**Kick-off: one-ton bench arbor press**

Repair shops, motor rewinders and training workshops ask us for a small hand-worked arbor press. They fit and remove bearings, bushes and pins, and do some riveting and staking. They want to feel the work through the hand, and they dislike a ram that rattles or drops.

**Targets**
- Force: 9.8 kN at any ram height, from one worker leaning on the control with no more than 800 N. No piece may bend for good. In an overload something must bend before the body breaks.
- Work: up to 90 mm tall under a fitted tool. It must reach a bore 80 mm in from the edge of a housing 50 mm thick.
- Pressed-out shafts of 7 to 18 mm must be supported closely and pass down through the press.
- Approach: one hand, no more than 50 N. The ram stays wherever it is left.
- Ram play: the user can bring it to 0.2 mm or less as the press wears.
- Tools: the customers' own, with 10 mm shanks.
- Foot: within 290 × 130 mm, held by two M8 bench bolts.
- Mass: 12.6 kg at most, since service crews carry it.
- Duty: about 100 pressings a day for ten years, one in twenty near full load. Indoors, with oil, dust and rough handling.

**Business**
We plan 4,000 a year. It is a middle-priced trade tool: cost counts, but a loose ram would lose the buyer.

We are a workshop-equipment maker with our own machining, gear cutting, grinding, welding, painting and assembly. Around us are foundries for iron, steel and light alloys, forges, heat treaters, platers, press and laser shops, plastics moulders and fastener stockists.

**Design reasoning**

**What one ton asks of a hand**

1. **Load cases.** The main case is 9.8 kN between ram and anvil. The second is the worker's push, which tries to tip the press. The third is the idle ram, which must not creep down.

2. **Rack and pinion.** A screw of 5 mm lead would need about 20 turns for 100 mm of travel and would hide the feel. A toggle gives its force only near the end of its stroke, so it would need resetting for each work height. A rack gives the same force at every height.

3. **Eleven teeth.** At module 2.5 the pitch radius is 13.75 mm. An unshifted 17-tooth pinion avoids undercut, but its 21.25 mm radius would ask 9,800 × 21.25 / 0.83 / 273 = 919 N at the end of the same lever. Eleven teeth with a profile shift of 0.5 have no undercut and keep a 1.2 mm tip land. Module 2 with 14 teeth would give similar leverage, but with teeth a fifth thinner.

4. **A sliding lever.** The full stroke takes 1.3 turns, and a long fixed lever would strike the bench. A 310 mm bar therefore slides through the shaft and reaches 273 mm, or 19.9 to 1. With 0.83 efficiency the shaft needs 9,800 × 0.01375 / 0.83 = 162 N·m. That is 594 N at the bar's end, or 695 N at a hand 40 mm further in. Up to 230 mm of reach it passes the bench.

5. **The lever is the fuse.** The 14 mm bar sees 695 N × 215 mm / 269 mm³ = 555 MPa where it leaves the shaft. Quenched and tempered 42CrMo4 yields at 750 to 900 MPa. A harder bar could snap; this one bends.

6. **A wheel for the approach.** It sits on the shaft's other end with its handle at 65 mm radius. Moving the ram against about 155 N of drag and weight takes 155 × 13.75 / 65 / 0.83 = 40 N.

**Keeping the throat closed**

7. **An open C-frame.** Two columns would carry the load with less bending, but would shut off the sides. The C leaves three sides free and puts the ram axis 90 mm from the column.

8. **Grey iron with its tension side wide.** EN-GJL-250 suits this shape at 4,000 a year; a weldment needs many cut pieces and stress relief before boring. A flange 96 mm wide and up to 12 mm thick faces the throat, and a 10 mm web with a thicker rear edge takes compression. Tension at the front is about 1,270 N·m × 39 mm / 3.2 × 10⁶ mm⁴ + 9,800 N / 2,100 mm² = 20 MPa.

9. **A solid keel under the throat.** The base carries 9.8 kN × 90 mm = 882 N·m here. The keel alone, 56 × 51 mm, would see 36 MPa. A 7.5 mm cove leads the flange into it. The local peak is estimated at 90 MPa, still to be tested.

10. **Bench bolts behind the throat flange.** They leave the front free for the anvil and fork. A 695 N push on the upright lever, 468 mm above the bench, puts about 695 × 468 / 174 / 2 = 0.93 kN on each bolt.

**A ram that neither rattles nor drops**

11. **Sprung bronze strips.** A close-fitted channel would loosen with wear. Two phosphor-bronze strips, one in front of the ram and one beside it, are bowed 0.4 mm and pressed to 0.1 mm by M6 screws. Each pushes with about 270 N. Two strips, two rubbing faces each and friction of 0.1 give 108 N of drag, against 45 N from the ram and the unbalanced lever.

12. **The front plate is structural.** The teeth push the ram forward with 9.8 × tan 20° = 3.6 kN, and its tilt adds about 1 kN. The lower front screw can take nearly all of it, so the plate is 12 mm steel on four M6 bolts.

13. **Teeth cut in the shaft.** The root radius is 11.9 mm. A loose pinion on an 18 mm shaft would have 2.9 mm under its teeth, and a 2.8 mm keyway would use that up. The 34 mm teeth pass through the 35 mm bore.

14. **Hard flanks, plain bearings.** Contact pressure is about 1,800 MPa (10.4 kN over 25 mm, on a 4.7 mm flank radius), so rack and pinion are induction-hardened. The small journal carries 6 kN / (22 × 27 mm) = 10 MPa, which slow, oiled iron can take without bushes.

**Holding the work**

15. **A turning anvil.** Five slots, 8, 11, 13, 16 and 20 mm wide, turn over a 34 mm fork in the base. Without the 16 mm one, a shaft just over 13 mm would have up to (20 − 13) / 2 = 3.5 mm free on each side. The edges of the 8 mm slot reach furthest over the fork, 13 mm in from its walls. Half the load there twists the neck between two slots with 4.9 kN × 13 mm = 64 N·m. The neck, 14 × 18 mm, sees about 82 MPa of shear, and plain cast steel yields at about 115. The disc lifts off, and the ram can then run on into the fork.

16. **A flat seat for the shank.** A shouldered tool, like the insert, passes its force to the ram's end face. A shank longer than the 15 mm bore bears on the bore's flat end with 9,800 N / 78.5 mm² = 125 MPa, and C45 bar yields at about 300. A magnet sunk there would leave a ledge of 24.4 mm², which would see 402 MPa. An M6 screw in the ram's front holds the tool instead, and catches in a groove of the insert.

**Making 4,000 a year**

- Frame: sand-cast, parted along the web, with one core for the hollow base. Faces carry 3 mm of stock and sides 2° of draft. A 16 mm rib joins each bolt post to the keel, because the 8 mm deck would freeze before it could feed the post.
- Pinion shaft: turned from heat-treated 42CrMo4, hobbed, hardened on the teeth, ground on the journals. A neck gives the hob room to run out.
- Ram: sawn from square C45 bar, bored, tapped, rack cut and hardened, ground, blackened.
- Face plate: sawn from C45 flat, pocketed, drilled, tapped, painted.
- Wear plates: blanked from strip and bowed in rolls.
- Anvil: cast steel with its slots, faced both sides.
- Handwheel: gravity die-cast A356, turned, broached, polished.
- Lever and wheel handle: turned from 42CrMo4 bar and zinc plated.
- Insert: turned C45, hardened. Lever caps: moulded TPU.
- Bought: star knob, key, spring pin, screws, nuts and washers.

**Putting it together**

1. Slide the shaft in from the lever side.
2. Press the pin into the anvil and seat it.
3. Put the insert in the ram, tighten the screw on it, and lay the ram in mesh from the front.
4. Slide in the side strip. Stick the front strip in the face plate with grease and bolt the plate on.
5. Fit the adjusters. Turn each until its strip is flat, back off 25° and lock the nut.
6. Fit key, wheel, washer, end screw and handle, with thread locker on the last two.
7. Slide in the lever, push on its caps and fit the knob.

**Check against the brief**

- 9.8 kN with at most 800 N: not shown at every ram height. The sum gives 695 N, or about 730 N with the ram's tilt counted, but that is under a tenth below the limit and rests on an assumed efficiency of 0.83, which is to be measured. It takes body weight and the lever slid right out. The bench then blocks part of the turn, where the bar must be slid to the other side. With the ram 33 or 76 mm up, the bar stands upright and body weight hardly turns it. It needs a toothed hub, so that it can be set near level at any height; the hub's weight and cost are to be worked out.
- No lasting bend: met by calculation for the lever, 555 MPa (583 with the tilt counted) against at least 750; the whole press is to be tested under load.
- Bending before breaking: to be tested.
- 90 mm work height: met, 109.5 mm under the insert, and for any tool that reaches at most 114.5 − 90 = 24.5 mm below the ram. How long the customers' own are is to be asked.
- 80 mm reach at 50 mm thickness: met, 90 mm up to 61 mm above the anvil.
- Shafts of 7 to 18 mm: met, all pass through slots of 8 to 20 mm. The loosest is a shaft just over 16 mm, with (20 − 16) / 2 = 2 mm free each side, or 2.5 mm at the anvil's top, where the draft opens the slot. A shaft that reaches more than 72 mm below the anvil's top needs a hole in the bench.
- Approach at 50 N: met by calculation at the 25° back-off, 40 N. With the strips set closer, as the ram's play needs, it is still to be tested: flat strips take (108 × 0.4 / 0.3 + 45) × 13.75 / 65 / 0.83 = 48 N, and friction of 0.11 instead of 0.1 would make that 52 N. Above 50 N, a larger wheel must take the handle further out.
- Ram stays put: met by calculation, 108 N against 45 N.
- Play of 0.2 mm: met in the guide, 0.15 mm at most when set; missed at the tip of the lowered ram, 127 mm below the 71 mm guide, where rocking it from stop to stop shows 0.15 × (198 + 127) / 71 = 0.69 mm. The strips must be set closer than the 25° back-off allows; the angle and its extra drag are to be tested.
- 10 mm shanks: met. Shouldered tools bear on the ram's end face, and shanks longer than 15 mm on the bore's flat seat, with 125 MPa.
- Foot and bolts: met, 255 × 117 mm with two 10 mm holes.
- Mass of 12.6 kg: missed, about 14 kg. The keel and its ribs cost the weight, and I keep them for the throat. The frame must be cast in stronger ductile iron, EN-GJS-500-7, and thinned by 2 kg: 1.4 kg to reach the limit and 0.6 kg for castings that come out heavy. What the toothed hub adds must come off too. Its sections have to be worked out and its bare shaft bores tested for wear, and the iron costs more.
- Ten-year duty, with oil, dust and rough handling: to be tested.
- Middle price: not costed.

Still open: the unhardened anvil will bruise under hard work, so it must be cast in a steel that can be hardened; the toothed side of the ram runs on bare iron, whose wear the duty test must show; and the first casting should be sectioned at the keel to look for voids.

The model below doesn't yet have the closer setting of the strips, the thinner frame of ductile iron, the bar's toothed hub or the hardened anvil. Each serves a target of the brief, so the press can't be released without them.

design.py (build123d, millimetres) builds the pieces and their assembly, and ends with product, the parts list, where each made piece names the folder of its shop programs. Its other words: bodies: what moves as one, the first standing still; joins: how the copies of a body hold; joints: a tree, each at 0 in the pose drawn; after: joints that move first; holds_by: the pair that keeps a setting, or hand, or load; stops: copies that meet at the end of a range; couples: gears, screws, belts and cables; order: each copy with the way it comes from, and how far; show: about six seconds of the product at work; stands: false if it is held, hung or bolted down; mounted: what a wall, door or bench holds; comes_out: pulls right out; carries: the load of its use; yearly: how many are made in a year; spec: the ratings, loads, sizes and flows of such a product.

FILE: design.py
"""One-ton arbor press with handwheel. The shaft lies along x with the wheel at +x; the ram is at the front, +y."""

from math import acos, cos, degrees, pi, radians, tan

from build123d import *


M6, M6_DRILL, M8, M8_DRILL, M8_PITCH = 6, 5, 8, 6.8, 1.25

# Frame, cast in grey iron EN-GJL-250 and parted at x = 0; its outlines are given in that plane
DRAFT, STOCK, CAST_R = 2, 3, 3
BASE_L, BASE_W, BASE_H, CORNER_R = 255, 117, 48, 14
RELIEF_Y, RELIEF_H, SLOPE = (53, 201), 12, 6
SEAT_Y, SEAT_Z, REAR_PAD_Y, FRONT_PAD_Y = 143, 54, (147, 160), 191
WEB_T, RIM_T, RIM_W = 10, 15, 13
CROWN, CROWN_R, CROWN_FROM = (128, 200), 98.5, 35
BACK_LEAN, BACK_L, HEEL_Z, KNEE_R = 8, 110, 55, 20
THROAT_Y, THROAT_Z, THROAT_R = 135, 200, 67
ARCH_Y, ARCH_Z = THROAT_Y + THROAT_R, THROAT_Z - THROAT_R
FLANGE_T, FLANGE_W, FLANGE_TIP_W, FLANGE_TAPER_Y = 12, 96, 64, 150
SHAFT_Y, SHAFT_Z = 200, 234.5
HEAD_W, HEAD_H, HEAD_REAR_Y, BARREL_R, BARREL_W = 60, 71, 196, 34, 49
WHEEL_BOSS_R, WHEEL_BOSS_X = 21, 46
LEVER_BOSS_R, LEVER_BOSS_X = 26, -56
GUSSET_AT, GUSSET_R, GUSSET_X = (188.5, 210.5), 6.5, -37  # between the lever boss and the flange
BENCH_D, BENCH_X, BENCH_Y = 10, 31, 81  # for M8 bench bolts
BENCH_HOLES = [(-BENCH_X, BENCH_Y), (BENCH_X, BENCH_Y)]
FORK_W, FORK_Y, FORK_R = 34, 209, 8  # the ram passes through it
WALL, DECK_T, RIB_T = 7, 8, 9  # the base is cored out from below
KEEL_W, KEEL_Y, KEEL_Z = 56, (65, 120, 155, 205), 2  # the middle rib swells to a solid keel under the throat
COVE_R, COVE_W, COVE_Z = 7.5, 76, 53.5  # leads the pull of the flange into the keel
POST_D = 18  # the bench bolts clamp through solid posts
POST_RIB_T = 16  # a rib joins each post to the keel, which feeds it as the iron freezes

# Rack and pinion
MODULE, PRESSURE_ANGLE = 2.5, 20
TEETH, SHIFT, BACKLASH, FACE_W = 11, 0.5, 0.2, 28  # a small pinion for leverage, shifted so that it has no undercut
TIP_R = 17  # shortened to leave a broad land on the hardened teeth
PITCH, PITCH_R, ROOT_FILLET = pi * MODULE, MODULE * TEETH / 2, 0.38 * MODULE
ROOT_R = PITCH_R - (1.25 - SHIFT) * MODULE

# Pinion shaft; its thick end and the wheel's hub locate it between the ends of the two bosses
PLAY, END_FLOAT, BREAK, CHAMFER = 0.05, 0.4, 0.5, 1
BIG_BORE, SMALL_BORE, HUB_BORE = 35, 22, 18
BORE_STEP_X, REAM_STOCK, DRILL_POINT = 15, 0.5, 118  # the drill's cone leads the small journal into its bore
BIG_D, SMALL_D, WHEEL_SEAT_D = BIG_BORE - PLAY, SMALL_BORE - PLAY, HUB_BORE - 0.04
COLLAR_D, COLLAR_X = 42, LEVER_BOSS_X - END_FLOAT
NECK_D, NECK_X, NECK_R = 23, -35, 2  # room for the hob to run out
BIG_GROOVE_D, SMALL_GROOVE_D, GROOVE_W = 34, 21, 3  # room for the grinding wheel
LEVER_X, SHAFT_END_X, CROSS_D, CROSS_SINK_D = -73, -89, 14.25, 18.5
CENTRE_D = 8  # for the tailstock
KEY_W, KEY_L, KEYSEAT, KEYWAY = 6, 16, 3.5, 2.8  # DIN 6885 A 6 x 6 x 16
END_SCREW_L, END_TAP, END_DRILL = 16, 16, 20
WASHER_D, WASHER_T = 25, 2

# Anvil
ANVIL_Y, ANVIL_D, ANVIL_T, ANVIL_DRAFT, SLOT_END = 196, 90, 18, 3, 17
SLOTS = (20, 11, 16, 13, 8)  # the widest passes the insert and seats the ram
PIN_D, PIN_L, PIN_FREE_D, PIN_WALL, PIN_SLIT = 8, 32, 8.6, 1.5, 1  # ISO 8752 spring pin
PIN_OUT, PIN_HOLE = 16, 9  # tight in the anvil, loose in the base

# Lever, of tough bar as sold (quenched and tempered, about 30 HRC): in an overload it bends before the iron breaks
LEVER_D, LEVER_OUT, LEVER_ANGLE = 14, 125, 132.5
LEVER_L, LEVER_R = 310, 4.5  # slid out, it gives 20 to 1
CAP_L, CAP_WALL = 18, 1.2
CAP_BORE, CAP_DRAFT = 13.2, 0.6
CAP_LIP_R = CAP_BORE / 2 + CAP_L * tan(radians(CAP_DRAFT))
BEAD_R, BEAD_AT = 1, 8  # a bead in each cap snaps into a groove of the lever
KNOB_D, KNOB_H, KNOB_COLLAR_D, KNOB_STUD = 32, 20, 14, 10  # star knob with a DIN 6336 head

# Ram and its guide
RAM_W, RAM_L, RAM_R = 25, 216, 1.5
GAPS, GAPS_BELOW = 20, 14  # in all, and below the mesh
RAM_BACK_Y = SHAFT_Y + PITCH_R + (SHIFT - 1) * MODULE
RAM_Y, RAM_Z = RAM_BACK_Y + RAM_W / 2, SEAT_Z + ANVIL_T
MESH_ANGLE = LEVER_ANGLE % (-360 / TEETH)
FIRST_GAP = SHAFT_Z + radians(MESH_ANGLE) * PITCH_R - GAPS_BELOW * PITCH - RAM_Z
TOOL_D, TOOL_DEPTH = 10, 15  # for tools with a 10 mm shank; a long one bears on the flat end of the bore
TOOL_SCREW_L, TOOL_SCREW_Z = 8, 8  # holds the tool from the front of the ram, always below the guide
INSERT_D, INSERT_T, SHANK_D, SHANK_L = 18, 5, TOOL_D - 0.1, TOOL_DEPTH - 0.3
INSERT_NECK_D, INSERT_NECK_L = 7, 6.5  # a groove for the tip of the tool screw
WEAR_W, WEAR_L, WEAR_T, WEAR_R = 18, 60, 2.5, 3.5  # one in front of the ram and one beside it
WEAR_BOW, WEAR_SET = 0.4, 0.1  # its bow when free, and when the adjusters press it on the ram with 270 N
WEAR_ROOM, POCKET_W, POCKET_L, SIDE_POCKET_L = WEAR_T + 1, WEAR_W + 0.4, WEAR_L + 0.4, WEAR_L + 2.5
CHANNEL_X, CHANNEL_Y = -RAM_W / 2 - PLAY, RAM_BACK_Y - PLAY  # the flank and the floor that the adjusters push the ram against
CHANNEL_W, FACE_GAP = RAM_W + 0.5, 1
FACE_Y = RAM_BACK_Y + RAM_W + FACE_GAP
PLATE_H, PLATE_T, PLATE_R = 70, 12, 1
BOLTS = [(x, z) for x in (-22, 22) for z in (-26, 26)]
BOLT_L, BOLT_TAP, BOLT_DRILL, BOLT_HOLE, BOLT_WASHER_T = 25, 16, 20, 6.6, 1.6
ADJUSTERS, FRONT_SCREW_L, SIDE_SCREW_L = (-16, 16), 20, 25
ADJUSTER_TIP = WEAR_T + WEAR_SET * (1 - (2 * ADJUSTERS[1] / WEAR_L) ** 2)
SIDE_Y, NUT_PAD_D, NUT_PAD_X = FACE_Y - POCKET_W / 2, 14, 32

# Handwheel; heights run from the hub's inner face
HUB_X, HUB_D, HUB_L = WHEEL_BOSS_X + END_FLOAT, 34, 21
WHEEL_D, WHEEL_BACK, WHEEL_PARTING, WHEEL_FRONT, WHEEL_EDGE_R = 148, 25, 30, 41, 1.5
RIM_BORE, LIP_BORE, LIP_H, WHEEL_DRAFT = 129, 137, 3, 5
SPOKES, SPOKE_ANGLE, SPOKE_ROOT = 3, 9, 13
SPOKE_RIDGE, SPOKE_BELLY, SPOKE_W, SPOKE_R = 6, 3, (13, 11), 1.5
CRANK_R, CRANK_BOSS_D, CRANK_BOSS_BACK = 65, 17, 27
HANDLE_D, HANDLE_L, HANDLE_NECK_D, HANDLE_NECK_L, HANDLE_DOME = 12.5, 75, 10, 13, 2
HANDLE_THREAD, UNDERCUT_D, UNDERCUT_L = 14, 6.4, 2
WHEEL_SEAT_END = HUB_X + HUB_L - BREAK
KEY_X = (HUB_X + WHEEL_SEAT_END) / 2

# Motion: the ram rises until a tooth of the pinion meets the uncut bar below the rack, and the lever slides from cap to cap
RATING, EFFICIENCY, STROKE = 9800, 0.83, 114.5
TURN = degrees(STROKE / PITCH_R)
LEVER_WAY = Vector(0, 1, 0).rotate(Axis.X, LEVER_ANGLE)
CAP_STOP = (COLLAR_D - CROSS_SINK_D) / 2 + CAP_LIP_R + CAP_L  # the cap's rim meets the countersink
LEVER_RANGE = [CAP_STOP - LEVER_OUT, LEVER_L - LEVER_OUT - CAP_STOP]

ON, UNDER = (Align.CENTER, Align.CENTER, Align.MIN), (Align.CENTER, Align.CENTER, Align.MAX)


def on_shaft(x):
    """A place on the shaft: z along it, x along the lever."""
    return Pos(x, SHAFT_Y, SHAFT_Z) * Rot(LEVER_ANGLE, 0, 0) * Plane.YZ.location


def on_face(x, z, out):
    """A place on the front of the head, with z forward."""
    return Location((x, FACE_Y + out, SHAFT_Z + z), (-90, 0, 0))


def on_cheek(x, z):
    return Pos(x, SIDE_Y, SHAFT_Z + z) * Plane.YZ.location


def on_lever(along):
    return on_shaft(LEVER_X) * Location((along, 0, 0), (0, 90, 0))


def symmetric(*half):
    """The corners of an outline, from those of its right half."""
    return [*half, *[(-x, y) for x, y in reversed(half)]]


def drafted(sketch, to, start=0, angle=DRAFT):
    """A side outline, drawn out of the parting plane with draft."""
    plane = Plane.YZ.offset(start)
    prism = Solid.extrude(plane * sketch.face(), (to - start, 0, 0))
    return prism.draft(prism.faces().filter_by(Plane.YZ, reverse=True), plane, angle)


def half_base():
    over = STOCK + BASE_W / 2 * tan(radians(DRAFT))
    (a, b), (c, d), top = RELIEF_Y, REAR_PAD_Y, SEAT_Z + over
    with BuildSketch() as side:
        Polygon((0, -over), (a - SLOPE, -over), (a, RELIEF_H), (b, RELIEF_H), (b + SLOPE, -over), (BASE_L, -over),
                (BASE_L, top), (FRONT_PAD_Y, top), (FRONT_PAD_Y - SLOPE, BASE_H), (d + SLOPE, BASE_H), (d, top),
                (c, top), (c - SLOPE, BASE_H), (0, BASE_H), align=None)
        fillet([v for v in side.vertices() if 0 < v.Y < SEAT_Z and v.X > 1], CAST_R)
    with BuildPart() as base:
        add(drafted(side, BASE_W / 2))
        ends = base.faces().sort_by(Axis.X)[-1].edges().sort_by(Axis.Y)
        fillet([ends[0], ends[-1]], CORNER_R)
    return base.part


def half_web():
    """The web with its thickened rear edge."""
    with BuildSketch() as side:
        with BuildLine():
            crown = CenterArc(CROWN, CROWN_R, CROWN_FROM, 180 - CROWN_FROM - BACK_LEAN)
            middle = CenterArc((ARCH_Y, ARCH_Z), THROAT_R + FLANGE_T / 2, 92, 88)
            Polyline(crown @ 1, crown @ 1 + (crown % 1) * BACK_L, (0, HEEL_Z), (0, BASE_H / 2), ((middle @ 1).X, BASE_H / 2), middle @ 1)
            Line(middle @ 0, crown @ 0)
        make_face()
        fillet([v for v in side.vertices().sort_by(Axis.X)[:3] if v.Y > BASE_H], KNEE_R)
    with BuildSketch() as panel:
        with BuildLine():
            crown = CenterArc(CROWN, CROWN_R - RIM_W, 0, 180 - BACK_LEAN)
            Polyline(crown @ 1, crown @ 1 + (crown % 1) * BACK_L, (0, 0), ((crown @ 0).X, 0), crown @ 0)
        make_face()
        fillet(panel.vertices().sort_by(Axis.X)[1], KNEE_R)
    with BuildPart() as web:
        add(drafted(side, RIM_T / 2))
        add(drafted(panel, RIM_T / 2 + 1, WEB_T / 2, -45), mode=Mode.SUBTRACT)
        ramps = web.faces().filter_by(lambda f: 0.5 < f.normal_at().X < 0.9)
        foot, *_, brow = ramps.edges().group_by(Axis.X, tol_digits=2)
        fillet(foot + brow, CAST_R + 1)
    return web.part


def half_flange():
    """The wide flange at the throat, which carries the tension."""
    with BuildSketch() as side:
        with BuildLine():
            front = CenterArc((ARCH_Y, ARCH_Z), THROAT_R, 90, 90)
            rear = CenterArc((ARCH_Y, ARCH_Z), THROAT_R + FLANGE_T, 90, 90)
            Polyline(front @ 1, (THROAT_Y, BASE_H / 2), (THROAT_Y - FLANGE_T, BASE_H / 2), rear @ 1)
            Line(front @ 0, rear @ 0)
        make_face()
    with BuildPart() as flange:
        add(drafted(side, FLANGE_W / 2))
        with BuildSketch():
            with BuildLine():
                taper = TangentArc((FLANGE_W / 2, FLANGE_TAPER_Y), (FLANGE_TIP_W / 2, ARCH_Y + 1), tangent=(0, 1))
                Polyline(taper @ 1, (FLANGE_W, ARCH_Y + 1), (FLANGE_W, FLANGE_TAPER_Y), taper @ 0)
            make_face()
        extrude(amount=SHAFT_Z, mode=Mode.SUBTRACT)
        fillet([e for e in flange.edges() if e.center().X > FLANGE_TIP_W / 2 and e.length > FLANGE_T], CAST_R - 0.5)
    return flange.part


def half_cove():
    """Over the keel, a round fills the valley between the flange and the rear pad."""
    back, foot, toe, pad = THROAT_Y - WALL, THROAT_Y - 0.1, REAR_PAD_Y[0] - SLOPE / 2, REAR_PAD_Y[0]
    low, high, top = BASE_H - WALL, SEAT_Z + STOCK + 1, COVE_Z + 2 * COVE_R
    with BuildSketch() as side:
        Polygon((back, top), (back, low), (pad + WALL, low), (pad + WALL, high), (pad, high), (toe, COVE_Z), (foot, COVE_Z), (foot, top), align=None)
        for y, radius in ((foot, COVE_R), (toe, CAST_R - 0.5)):
            fillet(side.vertices().sort_by_distance((y, COVE_Z))[0], radius)
    return drafted(side, COVE_W / 2)


def half_head(radius, length, pads=()):
    """One cheek of the head with its boss for the shaft, about the shaft's axis."""
    with BuildSketch() as cheek:
        with Locations((HEAD_REAR_Y - SHAFT_Y, 0)):
            RectangleRounded(FACE_Y + STOCK + 1 - HEAD_REAR_Y, HEAD_H, 1.5 * CAST_R, align=(Align.MIN, Align.CENTER))
    with BuildSketch() as boss:
        Circle(radius + BARREL_W / 2 * tan(radians(DRAFT)))
    with BuildPart() as head:
        add(drafted(cheek, HEAD_W / 2))
        fillet(head.faces().sort_by(Axis.X)[-1].edges(), CAST_R)
        add(drafted(boss, length + STOCK), rotation=(180, 0, 0))
        fillet(head.edges(Select.NEW), CAST_R)
        for z in pads:
            with Locations(Location((HEAD_W / 2 - 1, SIDE_Y - SHAFT_Y, z), (0, 90, 0))):
                Cone(NUT_PAD_D / 2, NUT_PAD_D / 2 - 1, NUT_PAD_X + STOCK + 1 - HEAD_W / 2, align=ON)
            fillet(head.edges(Select.NEW), CAST_R - 1)
        with BuildSketch():  # the blend from boss to barrel
            with Locations((BARREL_W / 2 + CAST_R - 0.1, radius + CAST_R - 0.2)):
                Rectangle(CAST_R, CAST_R, align=Align.MAX)
                Circle(CAST_R, mode=Mode.SUBTRACT)
        revolve(axis=Axis.X)
    return head.part


def bench_posts():
    with BuildPart() as posts:
        with Locations((-BENCH_X, BENCH_Y, -STOCK)):
            Cone(POST_D / 2, POST_D / 2 + BASE_H * tan(radians(DRAFT)), BASE_H, align=ON)
        mirror(about=Plane.YZ)
    return posts.part


def frame_casting():
    """The frame's outside as cast, with stock on feet, posts, pads, boss ends and the front of the head."""
    with BuildSketch() as barrel:
        with Locations((SHAFT_Y, SHAFT_Z)):
            Circle(BARREL_R)
    with BuildSketch() as gusset:
        Circle(GUSSET_R)
    with BuildPart() as throat:
        add(drafted(barrel, BARREL_W / 2))
        fillet(throat.faces().sort_by(Axis.X)[-1].edges(), CAST_R)
        add(half_flange())
        fillet([e for e in throat.edges(Select.NEW) if e.center().Y < HEAD_REAR_Y], CAST_R + 1)
    with BuildPart() as frame:
        add(half_base())
        add(half_web())
        fillet(frame.edges(Select.NEW), CAST_R + 0.5)
        fillet(frame.edges().sort_by_distance((BASE_W / 2, RELIEF_Y[0], BASE_H))[0], CAST_R)
        add(throat.part)
        fillet(frame.edges(Select.NEW), CAST_R)
        add(half_cove())
        mirror(about=Plane.YZ)
        with BuildSketch(Plane.XZ.offset(2 * SLOPE - RELIEF_Y[0])):  # the belly between the feet, of which the core leaves the keel
            Polygon(*symmetric((KEEL_W / 2 + WALL, KEEL_Z), (BASE_W / 2 - WALL, RELIEF_H + SLOPE)), align=None)
        extrude(amount=RELIEF_Y[0] - RELIEF_Y[1] - 4 * SLOPE)
        with Locations((0, SHAFT_Y, SHAFT_Z)):
            add(half_head(WHEEL_BOSS_R, WHEEL_BOSS_X, ADJUSTERS))
            add(half_head(LEVER_BOSS_R, -LEVER_BOSS_X), rotation=(0, 180, 0))
        with Locations((0, *GUSSET_AT)):
            add(drafted(gusset, -GUSSET_X), rotation=(0, 180, 0))
        add(bench_posts())
    return frame.part


def base_hollows():
    """What the core forms: the fork, and four pockets that leave the keel, and ribs under the web, under the flange and to the posts."""
    below = Plane.XY.offset(-2 * STOCK)
    with BuildPart() as hollows:
        with BuildSketch(below) as pockets:
            with Locations((0, BASE_L / 2)):
                RectangleRounded(BASE_W - 2 * WALL, BASE_L - 2 * WALL - 2, CORNER_R - WALL)
                Rectangle(RIB_T, BASE_L, mode=Mode.SUBTRACT)
            with Locations((0, THROAT_Y - FLANGE_T / 2)):
                Rectangle(BASE_W, WALL, mode=Mode.SUBTRACT)
            with Locations((0, BENCH_Y)):
                Rectangle(2 * BENCH_X, POST_RIB_T, mode=Mode.SUBTRACT)
            with Locations((0, BASE_L)):
                RectangleRounded(FORK_W + 2 * WALL, 2 * (BASE_L - FORK_Y + WALL), FORK_R + WALL, mode=Mode.SUBTRACT)
            Polygon(*symmetric(*zip((RIB_T / 2, KEEL_W / 2, KEEL_W / 2, PIN_HOLE / 2 + WALL), KEEL_Y)), align=None, mode=Mode.SUBTRACT)
            offset(amount=-CAST_R - 1)
            offset(amount=CAST_R + 1)
        extrude(amount=BASE_H - DECK_T + 2 * STOCK, taper=1)
        add(bench_posts(), mode=Mode.SUBTRACT)
        fillet(hollows.edges(Select.NEW).filter_by(Plane.XY, reverse=True), CAST_R + 1)
        fillet(hollows.edges().group_by(Axis.Z)[-1], CAST_R)
        with BuildSketch(below) as fork:
            with Locations((0, BASE_L)):
                RectangleRounded(FORK_W, 2 * (BASE_L - FORK_Y), FORK_R)
                Rectangle(FORK_W + 2 * WALL, BASE_L - FORK_Y, align=(Align.CENTER, Align.MIN))
            fillet(fork.vertices().sort_by_distance((0, BASE_L))[:2], 2 * CAST_R)
        extrude(amount=SEAT_Z + 4 * STOCK)
    return hollows.part

def make_frame():
    with BuildPart() as frame:
        add(frame_casting())
        add(base_hollows(), mode=Mode.SUBTRACT)
        # feet, anvil seat, boss ends and the front of the head
        split(bisect_by=Plane.XY)
        with Locations((0, SEAT_Y, SEAT_Z)):
            Box(2 * BASE_W, BASE_L, 3 * STOCK, align=(Align.CENTER, Align.MIN, Align.MIN), mode=Mode.SUBTRACT)
        with Locations((WHEEL_BOSS_X + STOCK, SHAFT_Y, SHAFT_Z), (LEVER_BOSS_X - STOCK, SHAFT_Y, SHAFT_Z)):
            Cylinder(BARREL_R, 2 * STOCK, rotation=(0, 90, 0), mode=Mode.SUBTRACT)
        with Locations((0, FACE_Y, SHAFT_Z)):
            Box(BASE_W, RAM_W, 2 * HEAD_H, align=(Align.CENTER, Align.MIN, Align.CENTER), mode=Mode.SUBTRACT)
        # ram channel, with a pocket for the side wear plate
        with Locations((CHANNEL_X, CHANNEL_Y, SHAFT_Z)):
            Box(CHANNEL_W, 2 * RAM_W, 2 * HEAD_H, align=(Align.MIN, Align.MIN, Align.CENTER), mode=Mode.SUBTRACT)
        with BuildSketch(Plane(on_face(RAM_W / 2 + WEAR_ROOM, 0, 0))):
            RectangleRounded(RAM_W / 2, SIDE_POCKET_L, WEAR_R, align=(Align.MAX, Align.CENTER))
        extrude(amount=-POCKET_W, mode=Mode.SUBTRACT)
        # shaft bores
        with Locations(Plane((LEVER_BOSS_X, SHAFT_Y, SHAFT_Z), z_dir=(-1, 0, 0))):
            CounterBoreHole(SMALL_BORE / 2, BIG_BORE / 2, BORE_STEP_X - LEVER_BOSS_X)
            with Locations((0, 0, LEVER_BOSS_X - BORE_STEP_X)):
                CounterSinkHole(SMALL_BORE / 2, (BIG_BORE - REAM_STOCK) / 2, SMALL_BORE / 2, DRILL_POINT)
        # threads for the face plate and the side adjusters
        with Locations(*[on_face(x, z, 0) for x, z in BOLTS]):
            CounterBoreHole(M6_DRILL / 2, M6 / 2, BOLT_TAP, BOLT_DRILL)
        with Locations(*[on_cheek(NUT_PAD_X + STOCK, z) for z in ADJUSTERS]):
            CounterBoreHole(M6 / 2, NUT_PAD_D / 2 + BREAK, STOCK, NUT_PAD_X)
        # bench holes and the anvil's pin hole
        with BuildSketch():
            with Locations(*BENCH_HOLES):
                Circle(BENCH_D / 2)
            with Locations((0, ANVIL_Y)):
                Circle(PIN_HOLE / 2)
        extrude(amount=SEAT_Z, mode=Mode.SUBTRACT)
    return frame.part


def tooth_gap():
    """The room between two involute teeth with profile shift; it opens along x."""
    angle = radians(PRESSURE_ANGLE)
    base_r = PITCH_R * cos(angle)
    half = (PITCH / 2 - 2 * SHIFT * MODULE * tan(angle) + BACKLASH) / (2 * PITCH_R) - tan(angle) + angle
    radii = [base_r + (TIP_R + BREAK - base_r) * (k / 6) ** 1.5 for k in range(7)]
    flank = [Vector(r, 0).rotate(Axis.Z, degrees(half + tan(acos(base_r / r)) - acos(base_r / r))) for r in radii]
    with BuildSketch() as gap:
        with BuildLine():
            left, right = Spline(*flank), Spline(*[(p.X, -p.Y) for p in flank])
            FilletPolyline(left @ 0, (ROOT_R, ROOT_R * half), (ROOT_R, -ROOT_R * half), right @ 0, radius=ROOT_FILLET)
            Polyline(left @ 1, (TIP_R + MODULE, 0), right @ 1)
        make_face()
    return gap.sketch

def make_pinion_shaft():
    steps = [(COLLAR_D, COLLAR_X), (BIG_GROOVE_D, COLLAR_X + GROOVE_W), (BIG_D, NECK_X), (NECK_D, -FACE_W / 2), (2 * TIP_R, FACE_W / 2),
             (SMALL_GROOVE_D, FACE_W / 2 + GROOVE_W), (SMALL_D, HUB_X), (WHEEL_SEAT_D, WHEEL_SEAT_END)]
    with BuildPart() as shaft:
        with BuildSketch(Plane.XZ) as section:
            starts = [SHAFT_END_X, *[end for _, end in steps]]
            corners = [(d / 2, z) for (d, end), start in zip(steps, starts) for z in (start, end)]
            Polygon((0, SHAFT_END_X), *corners, (0, WHEEL_SEAT_END), align=None)
            for size, places in ((CHAMFER, (SHAFT_END_X, NECK_X, -FACE_W / 2, FACE_W / 2, WHEEL_SEAT_END)), (BREAK, (COLLAR_X, HUB_X))):
                chamfer([section.vertices().filter_by_position(Axis.Y, z - PLAY, z + PLAY).sort_by(Axis.X)[-1] for z in places], size)
            fillet([v for v in section.vertices() if abs(v.X - NECK_D / 2) < 0.01], NECK_R)
        revolve()
        with BuildSketch():
            with PolarLocations(0, TEETH, 180 / TEETH):
                add(tooth_gap())
        extrude(amount=FACE_W / 2 + 2 * NECK_R, both=True, mode=Mode.SUBTRACT)
        with Locations(*[Plane((way * COLLAR_D / 2, 0, LEVER_X), z_dir=(way, 0, 0)) for way in (1, -1)]):
            CounterSinkHole(CROSS_D / 2, CROSS_SINK_D / 2, COLLAR_D / 2, 90)  # for the lever
        with BuildSketch(Plane.XY.offset(SHAFT_END_X)):
            Circle(M8 / 2)  # for the lock knob
        extrude(amount=LEVER_X - SHAFT_END_X, mode=Mode.SUBTRACT)
        with Locations((0, 0, WHEEL_SEAT_END)):
            CounterBoreHole(M6_DRILL / 2, M6 / 2, END_TAP, END_DRILL)  # for the wheel screw
            CounterSinkHole(M6_DRILL / 2, CENTRE_D / 2, END_TAP, 60)
        with BuildSketch(Plane.YZ.offset(HUB_BORE / 2 - KEYSEAT)):
            with Locations((0, KEY_X)):
                SlotOverall(KEY_L, KEY_W, rotation=90)
        extrude(amount=KEY_W, mode=Mode.SUBTRACT)
    return shaft.part


def make_ram():
    slope, depth = tan(radians(PRESSURE_ANGLE)), 2.25 * MODULE
    mouth = PITCH / 4 + MODULE * slope
    with BuildSketch() as gap:
        Polygon((0, -mouth), (depth, depth * slope - mouth), (depth, mouth - depth * slope), (0, mouth), align=None)
        fillet(gap.vertices().group_by(Axis.X)[-1], ROOT_FILLET)
    with BuildPart() as ram:
        with BuildSketch():
            RectangleRounded(RAM_W, RAM_W, RAM_R)
        extrude(amount=RAM_L)
        chamfer(ram.edges().filter_by(Axis.Z, reverse=True), BREAK)
        with BuildSketch(Plane.YZ):
            with Locations(*[(-RAM_W / 2, FIRST_GAP + k * PITCH) for k in range(GAPS)]):
                add(gap.sketch)
        extrude(amount=RAM_W, both=True, mode=Mode.SUBTRACT)
        Cylinder(TOOL_D / 2, TOOL_DEPTH, align=ON, mode=Mode.SUBTRACT)
        chamfer(ram.edges().filter_by(GeomType.CIRCLE).sort_by_distance((0, 0, 0))[0], CHAMFER)
        with Locations(Location((0, 0, TOOL_SCREW_Z), (-90, 0, 0))):
            Cylinder(M6 / 2, RAM_W, align=ON, mode=Mode.SUBTRACT)  # for the tool screw
    return ram.part


def make_flat_insert():
    """Its shoulder passes the force to the end of the ram; the shank only centres it, and the tool screw catches in its groove."""
    with BuildPart() as insert:
        Cylinder(INSERT_D / 2, INSERT_T, align=UNDER)
        chamfer(insert.edges().filter_by(GeomType.CIRCLE), BREAK / 2)
        Cylinder(SHANK_D / 2, SHANK_L, align=ON)
        fillet(insert.edges().filter_by(GeomType.CIRCLE).sort_by_distance((0, 0, 0))[0], BREAK)
        chamfer(insert.edges().sort_by(Axis.Z)[-1], BREAK)
        with BuildSketch(Plane.XY.offset(TOOL_SCREW_Z - INSERT_NECK_L / 2)):
            Circle(INSERT_D / 2)
            Circle(INSERT_NECK_D / 2, mode=Mode.SUBTRACT)
        extrude(amount=INSERT_NECK_L, mode=Mode.SUBTRACT)
    return insert.part


def make_face_plate():
    with BuildPart() as plate:
        Box(HEAD_W, PLATE_H, PLATE_T, align=ON)
        fillet(plate.edges().filter_by(Axis.Y), PLATE_R)
        with BuildSketch():  # the pocket for the front wear plate
            RectangleRounded(POCKET_W, POCKET_L, WEAR_R)
        extrude(amount=WEAR_ROOM - FACE_GAP, mode=Mode.SUBTRACT)
        with Locations(*BOLTS):
            Hole(BOLT_HOLE / 2)
        with Locations(*[(0, y) for y in ADJUSTERS]):
            Hole(M6 / 2)
    return plate.part


def make_wear_plate():
    """A bronze strip, softer than the ram. It is bowed, so that its ends spring on the ram and keep their drag as they wear."""
    with BuildPart() as plate:
        with BuildSketch(Plane.YZ):
            with BuildLine():
                face = SagittaArc((-WEAR_L / 2, 0), (WEAR_L / 2, 0), WEAR_SET)
                back = SagittaArc((-WEAR_L / 2, WEAR_T), (WEAR_L / 2, WEAR_T), WEAR_SET)
                Line(face @ 0, back @ 0)
                Line(face @ 1, back @ 1)
            make_face()
        extrude(amount=WEAR_W / 2, both=True)
        fillet(plate.edges().filter_by(Axis.Z), WEAR_R)
    return plate.part


def anvil_casting(stock=0):
    with BuildPart() as anvil:
        middle = Plane.XY.offset(ANVIL_T / 2)
        with BuildSketch(middle):
            Circle(ANVIL_D / 2)
            for place, width in zip(PolarLocations(ANVIL_D / 2, len(SLOTS)).local_locations, SLOTS):
                with Locations(place):
                    SlotOverall(ANVIL_D - 2 * SLOT_END, width, mode=Mode.SUBTRACT)
        extrude(amount=ANVIL_T / 2 + stock)
        draft(anvil.faces().filter_by(Plane.XY, reverse=True), middle, ANVIL_DRAFT)
        mirror(about=middle)
    return anvil.part


def make_anvil():
    with BuildPart() as anvil:
        add(anvil_casting())
        Hole(PIN_D / 2)
    return anvil.part


def spoke():
    """A ridged arm that rises from the hub to the rim."""
    rise = (WHEEL_PARTING - SPOKE_ROOT) / (RIM_BORE / 2 - HUB_D / 2)
    with BuildPart() as arm:
        for r, w in zip((HUB_D / 2 - 3, LIP_BORE / 2 + 1), SPOKE_W):
            with BuildSketch(Plane.YZ.offset(r)) as section:
                with Locations((0, SPOKE_ROOT + (r - HUB_D / 2) * rise)):
                    Polygon(*symmetric((w / 4, -SPOKE_BELLY), (w / 2, -SPOKE_R), (w / 2, SPOKE_R), (2, SPOKE_RIDGE)), align=None)
                fillet(section.vertices(), SPOKE_R)
        loft()
    return arm.part


def wheel_casting(stock=0):
    """Hub, three dished spokes and rim, drafted both ways from a parting that follows the spokes."""
    lean, hub, bore, lip, rim = tan(radians(WHEEL_DRAFT)), HUB_D / 2, RIM_BORE / 2, LIP_BORE / 2, WHEEL_D / 2 + 2
    back, front = WHEEL_BACK - stock, WHEEL_FRONT + stock
    with BuildPart() as wheel:
        with BuildSketch(Plane.XZ) as section:
            Polygon((0, -stock), (hub - (SPOKE_ROOT + stock) * lean, -stock), (hub, SPOKE_ROOT),
                    (hub - (HUB_L + stock - SPOKE_ROOT) * lean, HUB_L + stock), (0, HUB_L + stock), align=None)
            Polygon((bore, WHEEL_PARTING), (bore + (WHEEL_PARTING - back) * lean, back), (rim - 0.5, back), (rim, WHEEL_PARTING), (rim - 1, front),
                    (lip + stock * lean, front), (lip - LIP_H * lean, WHEEL_FRONT - LIP_H), (bore + 1, WHEEL_FRONT - 2 * LIP_H), align=None)
            fillet([v for v in section.vertices() if v.X < lip and (WHEEL_BACK + 1 < v.Y < WHEEL_FRONT - 1 or 1 < v.Y < HUB_L - 1)], 5)
        revolve()
        with PolarLocations(0, SPOKES, SPOKE_ANGLE):
            add(spoke())
        fillet(wheel.edges(Select.NEW), SPOKE_R)
        with Locations((0, 0, WHEEL_PARTING)), PolarLocations(CRANK_R, 1, SPOKE_ANGLE):
            Cylinder(CRANK_BOSS_D / 2, WHEEL_PARTING - CRANK_BOSS_BACK, align=UNDER)
            Cone(CRANK_BOSS_D / 2, CRANK_BOSS_D / 2 - (front - WHEEL_PARTING) * lean, front - WHEEL_PARTING, align=ON)
    return wheel.part


def make_handwheel():
    with BuildPart() as wheel:
        add(wheel_casting())
        Cylinder(WHEEL_D / 2, 3 * WHEEL_FRONT, mode=Mode.INTERSECT)
        fillet(wheel.edges().filter_by(GeomType.CIRCLE).group_by(SortBy.RADIUS)[-1], WHEEL_EDGE_R)
        Hole(HUB_BORE / 2)
        Box(HUB_BORE / 2 + KEYWAY, KEY_W, 2 * HUB_L, align=(Align.MIN, Align.CENTER, Align.CENTER), mode=Mode.SUBTRACT)
        with PolarLocations(CRANK_R, 1, SPOKE_ANGLE):
            Hole(M8 / 2)
    return wheel.part


def make_wheel_handle():
    with BuildPart() as handle:
        with BuildSketch(Plane.XZ):
            with BuildLine():
                side = Polyline((0, HANDLE_L), (0, -HANDLE_THREAD), (M8 / 2 - CHAMFER, -HANDLE_THREAD), (M8 / 2, CHAMFER - HANDLE_THREAD),
                                (M8 / 2, -UNDERCUT_L), (UNDERCUT_D / 2, -UNDERCUT_L), (UNDERCUT_D / 2, 0), (HANDLE_NECK_D / 2, 0),
                                (HANDLE_D / 2, HANDLE_NECK_L), (HANDLE_D / 2, HANDLE_L - HANDLE_DOME))
                TangentArc(side @ 0, side @ 1, tangent=(1, 0))
            make_face()
        revolve()
    return handle.part


def make_lever():
    with BuildPart() as lever:
        Cylinder(LEVER_D / 2, LEVER_L)
        fillet(lever.edges().filter_by(GeomType.CIRCLE), LEVER_R)
        with Locations((0, 0, LEVER_L / 2 - BEAD_AT), (0, 0, BEAD_AT - LEVER_L / 2)):
            Torus(LEVER_D / 2, BEAD_R, mode=Mode.SUBTRACT)
    return lever.part


def make_lever_cap():
    """As moulded; it stretches over the end of the lever, which lies at its origin."""
    with BuildPart() as cap:
        with BuildSketch(Plane.XZ) as section:
            r, lip, mouth = CAP_BORE / 2, CAP_LIP_R, CAP_WALL - CAP_L
            Polygon((0, 0), (r, 0), (lip, mouth), (lip + CAP_WALL, mouth), (r + CAP_WALL, CAP_WALL), (0, CAP_WALL), align=None)
            fillet(section.vertices().sort_by_distance((r, 0))[0], LEVER_R)
            fillet(section.vertices().sort_by_distance((r + CAP_WALL, CAP_WALL))[0], LEVER_R + CAP_WALL)
            with Locations((LEVER_D / 2, -BEAD_AT)):
                Circle(BEAD_R)
        revolve()
    return cap.part


def make_lock_knob():
    """A stock star knob, whose stud clamps the lever in the cross hole."""
    with BuildPart() as knob:
        with BuildSketch(Plane.XY.offset(KNOB_H)) as star:
            Circle(KNOB_D / 2)
            with PolarLocations(KNOB_D / 2 + 2, 7):
                Circle(4.5, mode=Mode.SUBTRACT)
            fillet(star.vertices(), 2)
        extrude(amount=-KNOB_H / 2)
        fillet(knob.edges().filter_by(Plane.XY), 1.5)
        Cylinder(KNOB_COLLAR_D / 2, KNOB_H / 2, align=ON)
        Cylinder(M8 / 2, KNOB_STUD, align=UNDER)
    return knob.part


def make_key():
    with BuildPart() as key:
        with BuildSketch(Plane.YZ):
            SlotOverall(KEY_L, KEY_W, rotation=90)
        extrude(amount=KEY_W)
    return key.part


def make_anvil_pin():
    """A stock spring pin as fitted: squeezed in the anvil, and sprung open at its lower end."""
    with BuildPart() as pin:
        with BuildSketch(Plane.XZ):
            outside = [(PIN_FREE_D / 2, 0), ((PIN_D + PLAY) / 2, PIN_OUT), ((PIN_D + PLAY) / 2, PIN_L)]
            Polygon(*outside, *[(r - PIN_WALL, z) for r, z in reversed(outside)], align=None)
        revolve()
        chamfer([end.outer_wire().edge() for end in pin.faces().filter_by(Plane.XY)], BREAK)
        Box(PIN_D, PIN_SLIT, PIN_L, align=(Align.MIN, Align.CENTER, Align.MIN), mode=Mode.SUBTRACT)
    return pin.part


def make_round(d, height, bore=0):
    """Washers."""
    with BuildPart() as part:
        Cylinder(d / 2, height, align=ON)
        if bore:
            Hole(bore / 2)
    return part.part


def make_plate_bolt():
    """ISO 4017 M6."""
    with BuildPart() as bolt:
        with BuildSketch():
            RegularPolygon(5, 6, major_radius=False)
        extrude(amount=4)
        Cylinder(M6 / 2, BOLT_L, align=UNDER)
    return bolt.part


def make_lock_nut():
    """ISO 4032 M6."""
    with BuildPart() as nut:
        with BuildSketch():
            RegularPolygon(5, 6, major_radius=False)
            Circle(3, mode=Mode.SUBTRACT)
        extrude(amount=5.2)
    return nut.part


def make_set_screw(length):
    """ISO 4026 M6."""
    with BuildPart() as screw:
        Cylinder(M6 / 2, length, align=UNDER)
        chamfer(screw.edges().sort_by(Axis.Z)[0], 0.6)
        with BuildSketch():
            RegularPolygon(1.5, 6, major_radius=False)
        extrude(amount=-3.5, mode=Mode.SUBTRACT)
    return screw.part


def make_wheel_screw():
    """ISO 4762 M6."""
    with BuildPart() as screw:
        Cylinder(5, 6, align=ON)
        chamfer(screw.edges().sort_by(Axis.Z)[-1], BREAK)
        Cylinder(M6 / 2, END_SCREW_L, align=UNDER)
        with BuildSketch(Plane.XY.offset(6)):
            RegularPolygon(2.5, 6, major_radius=False)
        extrude(amount=-3.3, mode=Mode.SUBTRACT)
    return screw.part


if __name__ == "__main__":
    cap, nut, bolt, washer = make_lever_cap(), make_lock_nut(), make_plate_bolt(), make_round(12, BOLT_WASHER_T, 6.4)
    front_screw, side_screw, wear_plate = make_set_screw(FRONT_SCREW_L), make_set_screw(SIDE_SCREW_L), make_wear_plate()
    assembly = Compound(children=[
        Location() * make_frame(),  # Frame-1
        on_shaft(0) * make_pinion_shaft(),  # Pinion shaft-1
        on_shaft(KEY_X) * Pos(HUB_BORE / 2 - KEYSEAT, 0, 0) * make_key(),  # Key-1
        on_shaft(HUB_X) * make_handwheel(),  # Handwheel-1
        on_shaft(HUB_X + HUB_L) * make_round(WASHER_D, WASHER_T, 6.4),  # Wheel washer-1
        on_shaft(HUB_X + HUB_L + WASHER_T) * make_wheel_screw(),  # Wheel screw-1
        on_shaft(HUB_X + WHEEL_FRONT) * Rot(0, 0, SPOKE_ANGLE) * Pos(CRANK_R, 0, 0) * make_wheel_handle(),  # Wheel handle-1
        on_lever(LEVER_OUT - LEVER_L / 2) * make_lever(),  # Lever-1
        on_lever(LEVER_OUT) * cap,  # Lever cap-1
        on_lever(LEVER_OUT - LEVER_L) * Rot(180, 0, 0) * cap,  # Lever cap-2
        on_shaft(LEVER_X - LEVER_D / 2 - KNOB_STUD) * Rot(180, 0, 0) * make_lock_knob(),  # Lock knob-1
        Pos(0, RAM_Y, RAM_Z) * make_ram(),  # Ram-1
        Pos(0, RAM_Y, RAM_Z) * make_flat_insert(),  # Flat insert-1
        Location((0, RAM_Y + INSERT_NECK_D / 2 + TOOL_SCREW_L, RAM_Z + TOOL_SCREW_Z), (-90, 0, 0)) * make_set_screw(TOOL_SCREW_L),  # Tool screw-1
        on_face(0, 0, -FACE_GAP) * wear_plate,  # Wear plate-1
        on_cheek(RAM_W / 2, 0) * wear_plate,  # Wear plate-2
        on_face(0, 0, 0) * make_face_plate(),  # Face plate-1
        *[on_face(x, z, PLATE_T) * washer for x, z in BOLTS],  # Plate washer
        *[on_face(x, z, PLATE_T + BOLT_WASHER_T) * bolt for x, z in BOLTS],  # Plate bolt
        *[on_face(0, z, ADJUSTER_TIP + FRONT_SCREW_L - FACE_GAP) * front_screw for z in ADJUSTERS],  # Front screw
        *[on_cheek(RAM_W / 2 + ADJUSTER_TIP + SIDE_SCREW_L, z) * side_screw for z in ADJUSTERS],  # Side screw
        *[on_face(0, z, PLATE_T) * nut for z in ADJUSTERS],  # Lock nut
        *[on_cheek(NUT_PAD_X, z) * nut for z in ADJUSTERS],  # Lock nut
        Pos(0, ANVIL_Y, SEAT_Z) * Rot(0, 0, 90) * make_anvil(),  # Anvil-1
        Pos(0, ANVIL_Y, SEAT_Z - PIN_OUT) * make_anvil_pin(),  # Anvil pin-1
    ])

product = {
    "name": "One-ton arbor press with handwheel",
    "yearly": 4000,

    "pieces": {
        "Frame": {"folder": "frame", "material": "cast iron", "finish": "black paint"},
        "Pinion shaft": {"folder": "pinion_shaft", "material": "alloy steel 42CrMo4", "finish": "steel"},
        "Ram": {"folder": "ram", "material": "steel C45", "finish": "blackened steel"},
        "Flat insert": {"folder": "flat_insert", "material": "steel C45", "finish": "blackened steel"},
        "Face plate": {"folder": "face_plate", "material": "steel C45", "finish": "black paint"},
        "Wear plate": {"folder": "wear_plate", "material": "phosphor bronze", "finish": "bronze"},
        "Anvil": {"folder": "anvil", "material": "cast steel", "finish": "#85765c oiled steel"},
        "Handwheel": {"folder": "handwheel", "material": "aluminium A356", "finish": "polished aluminium",
                      "threads": [{"male": False, "d": M8, "pitch": M8_PITCH, "from": Vector(CRANK_R, 0, WHEEL_FRONT).rotate(Axis.Z, SPOKE_ANGLE),
                                   "to": Vector(CRANK_R, 0, CRANK_BOSS_BACK).rotate(Axis.Z, SPOKE_ANGLE)}]},
        "Wheel handle": {"folder": "wheel_handle", "material": "alloy steel 42CrMo4", "finish": "zinc steel",
                         "threads": [{"male": True, "d": M8, "pitch": M8_PITCH, "from": [0, 0, -UNDERCUT_L], "to": [0, 0, -HANDLE_THREAD]}]},
        "Lever": {"folder": "lever", "material": "alloy steel 42CrMo4", "finish": "zinc steel"},
        "Lever cap": {"folder": "lever_cap", "material": "TPU", "finish": "black plastic"},
        "Lock knob": {"bought": f"star knob {KNOB_D} with stud M8 x {KNOB_STUD}", "finish": "black plastic", "material": "PA6 and steel", "grams": 20,
                      "threads": [{"male": True, "d": M8, "pitch": M8_PITCH, "from": [0, 0, 0], "to": [0, 0, -KNOB_STUD]}]},
        "Key": {"bought": "parallel key DIN 6885 A 6 x 6 x 16", "finish": "steel", "material": "steel C45", "grams": 4},
        "Wheel washer": {"bought": f"hardened large washer 6.4 x {WASHER_D} x {WASHER_T}", "finish": "blackened steel", "material": "steel", "grams": 7},
        "Wheel screw": {"bought": f"ISO4762 M6x{END_SCREW_L}", "finish": "blackened steel"},
        "Plate bolt": {"bought": f"ISO4017 M6x{BOLT_L}", "finish": "blackened steel"},
        "Plate washer": {"bought": "ISO7089 M6", "finish": "blackened steel"},
        "Front screw": {"bought": f"ISO4026 M6x{FRONT_SCREW_L}", "finish": "blackened steel"},
        "Side screw": {"bought": f"ISO4026 M6x{SIDE_SCREW_L}", "finish": "blackened steel"},
        "Lock nut": {"bought": "ISO4032 M6", "finish": "blackened steel"},
        "Anvil pin": {"bought": f"slotted spring pin ISO 8752 {PIN_D} x {PIN_L}", "finish": "blackened steel", "material": "spring steel", "grams": 7},
        "Tool screw": {"bought": f"ISO4026 M6x{TOOL_SCREW_L}", "finish": "blackened steel"},
    },
    "bodies": {
        "frame": ["Frame-1"],
        "shaft": ["Pinion shaft-1", "Key-1", "Handwheel-1", "Wheel washer-1", "Wheel screw-1", "Wheel handle-1"],
        "ram": ["Ram-1", "Flat insert-1", "Tool screw-1"],
        "lever": ["Lever-1", "Lever cap-1", "Lever cap-2"],
        "knob": ["Lock knob-1"],
        "anvil": ["Anvil-1", "Anvil pin-1"],
    },
    "joins": [
        ["Anvil pin-1", "Anvil-1", "press"],
        ["Lever cap-1", "Lever-1", "snap"], ["Lever cap-2", "Lever-1", "snap"],
        ["Wheel screw-1", "Pinion shaft-1", "glue"], ["Wheel handle-1", "Handwheel-1", "glue"],  # their threads hold them, and the glue is thread locker
    ],
    "joints": [
        # The two sprung wear plates give a drag of 110 N; the ram and the slid-out lever pull with 45 N.
        # With the anvil lifted off, the ram runs 29 further down, into the fork, to the end of its rack
        {"name": "pinion", "type": "hinge", "on": "frame", "moves": "shaft", "at": [0, SHAFT_Y, SHAFT_Z], "axis": [1, 0, 0], "range": [0, TURN],
         "holds_by": ["Wear plate-1", "Ram-1"]},
        {"name": "ram", "type": "slide", "on": "frame", "moves": "ram", "at": [0, RAM_Y, SHAFT_Z], "axis": [0, 0, 1], "range": [0, STROKE],
         "holds_by": ["Wear plate-1", "Ram-1"]},
        {"name": "lock", "type": "screw", "on": "shaft", "moves": "knob", "at": [SHAFT_END_X, SHAFT_Y, SHAFT_Z], "axis": [-1, 0, 0], "pitch": M8_PITCH,
         "range": [0, 8 * 360], "comes_out": True},
        # The lever passes the bench up to a reach of 230, which gives 16.7 to 1; it is slid right out only for the heaviest work
        {"name": "lever", "type": "turn-slide", "on": "shaft", "moves": "lever", "at": [LEVER_X, SHAFT_Y, SHAFT_Z], "axis": LEVER_WAY,
         "range": {"slide": LEVER_RANGE}, "after": {"lock": 180}, "holds_by": ["Lock knob-1", "Lever-1"]},
        # Only its weight keeps the anvil on: under the raised ram it is lifted out of its hole and taken off forward
        {"name": "anvil", "type": "hinge", "on": "frame", "moves": "anvil", "at": [0, ANVIL_Y, SEAT_Z], "axis": [0, 0, 1], "after": {"pinion": 90}},
    ],
    "couples": [{"follows": "ram", "drive": "pinion", "ratio": radians(PITCH_R), "between": ["Ram-1", "Pinion shaft-1"]}],
    "stops": [
        {"joint": "ram", "at": 0, "between": ["Ram-1", "Anvil-1"]},
        {"joint": "ram", "at": STROKE, "between": ["Ram-1", "Pinion shaft-1"]},
        {"joint": "lever.slide", "at": LEVER_RANGE[0], "between": ["Lever cap-1", "Pinion shaft-1"]},
        {"joint": "lever.slide", "at": LEVER_RANGE[1], "between": ["Lever cap-2", "Pinion shaft-1"]},
    ],

    "order": [
        {"put": ["Frame-1"]},
        {"put": ["Pinion shaft-1"], "from": [-1, 0, 0], "travel": 140},
        {"group": "anvil", "steps": [{"put": ["Anvil-1"]}, {"put": ["Anvil pin-1"], "from": [0, 0, -1], "travel": 25}]},
        {"put": ["@anvil"], "path": [[0, 0, 25], [0, 120, 0]]},
        {"group": "ram", "steps": [{"put": ["Ram-1"]}, {"put": ["Flat insert-1"], "from": [0, 0, -1], "travel": 25},
                                   {"put": ["Tool screw-1"], "from": [0, 1, 0], "travel": 20}]},
        {"put": ["@ram"], "from": [0, 1, 0], "travel": 50},
        {"put": ["Wear plate-2"], "from": [0, 1, 0], "travel": 30},
        {"group": "face", "steps": [{"put": ["Face plate-1"]}, {"put": ["Wear plate-1"], "from": [0, -1, 0], "travel": 15}]},
        {"put": ["@face"], "from": [0, 1, 0], "travel": 30},
        {"put": [f"Plate washer-{k}" for k in (1, 2, 3, 4)], "from": [0, 1, 0], "travel": 20},
        {"put": [f"Plate bolt-{k}" for k in (1, 2, 3, 4)], "from": [0, 1, 0], "travel": 35},
        {"put": ["Front screw-1", "Front screw-2"], "from": [0, 1, 0], "travel": 25},
        {"put": ["Lock nut-1", "Lock nut-2"], "from": [0, 1, 0], "travel": 20},
        {"put": ["Side screw-1", "Side screw-2"], "from": [1, 0, 0], "travel": 25},
        {"put": ["Lock nut-3", "Lock nut-4"], "from": [1, 0, 0], "travel": 20},
        {"put": ["Key-1"], "from": LEVER_WAY, "travel": 30},
        {"put": ["Handwheel-1"], "from": [1, 0, 0], "travel": 40},
        {"put": ["Wheel washer-1"], "from": [1, 0, 0], "travel": 30},
        {"put": ["Wheel screw-1", "Wheel handle-1"], "from": [1, 0, 0], "travel": 40},
        {"put": ["Lever-1"], "from": LEVER_WAY, "travel": 210},
        {"put": ["Lever cap-1"], "from": LEVER_WAY, "travel": 35},
        {"put": ["Lever cap-2"], "from": -LEVER_WAY, "travel": 35},
        {"put": ["Lock knob-1"], "from": [-1, 0, 0], "travel": 25},
    ],
    "show": [
        {"move": {"pinion": 380}, "seconds": 1.8},
        {"move": {"anvil": 360 / len(SLOTS)}, "seconds": 0.7},
        {"move": {"pinion": 110}, "seconds": 1.2},
        {"move": {"lock": 180}, "seconds": 0.3},
        {"move": {"lever.slide": LEVER_RANGE[0]}, "seconds": 0.6},
        {"move": {"lock": 0}, "seconds": 0.3},
        {"move": {"pinion": degrees(INSERT_T / PITCH_R)}, "seconds": 1.3},
    ],
    "carries": [{"on": ["Anvil-1"], "newtons": RATING}],
    "spec": {
        "grams": 12600,
        # The wheel only runs the ram to the work; the full ton takes 600 N, with friction, at the end of the slid-out lever
        "work": [{"drive": "pinion", "by": "arm", "out": "ram", "travel": 110, "newtons": RATING}],
        "loads": [{"on": "Ram-1", "newtons": RATING, "way": [0, 0, 1], "at": [0, RAM_Y, RAM_Z]},
                  {"joint": "pinion", "newton_metres": RATING * PITCH_R / EFFICIENCY / 1000}],
    },
    "stands": False,
    "mounted": ["Frame-1"],
}
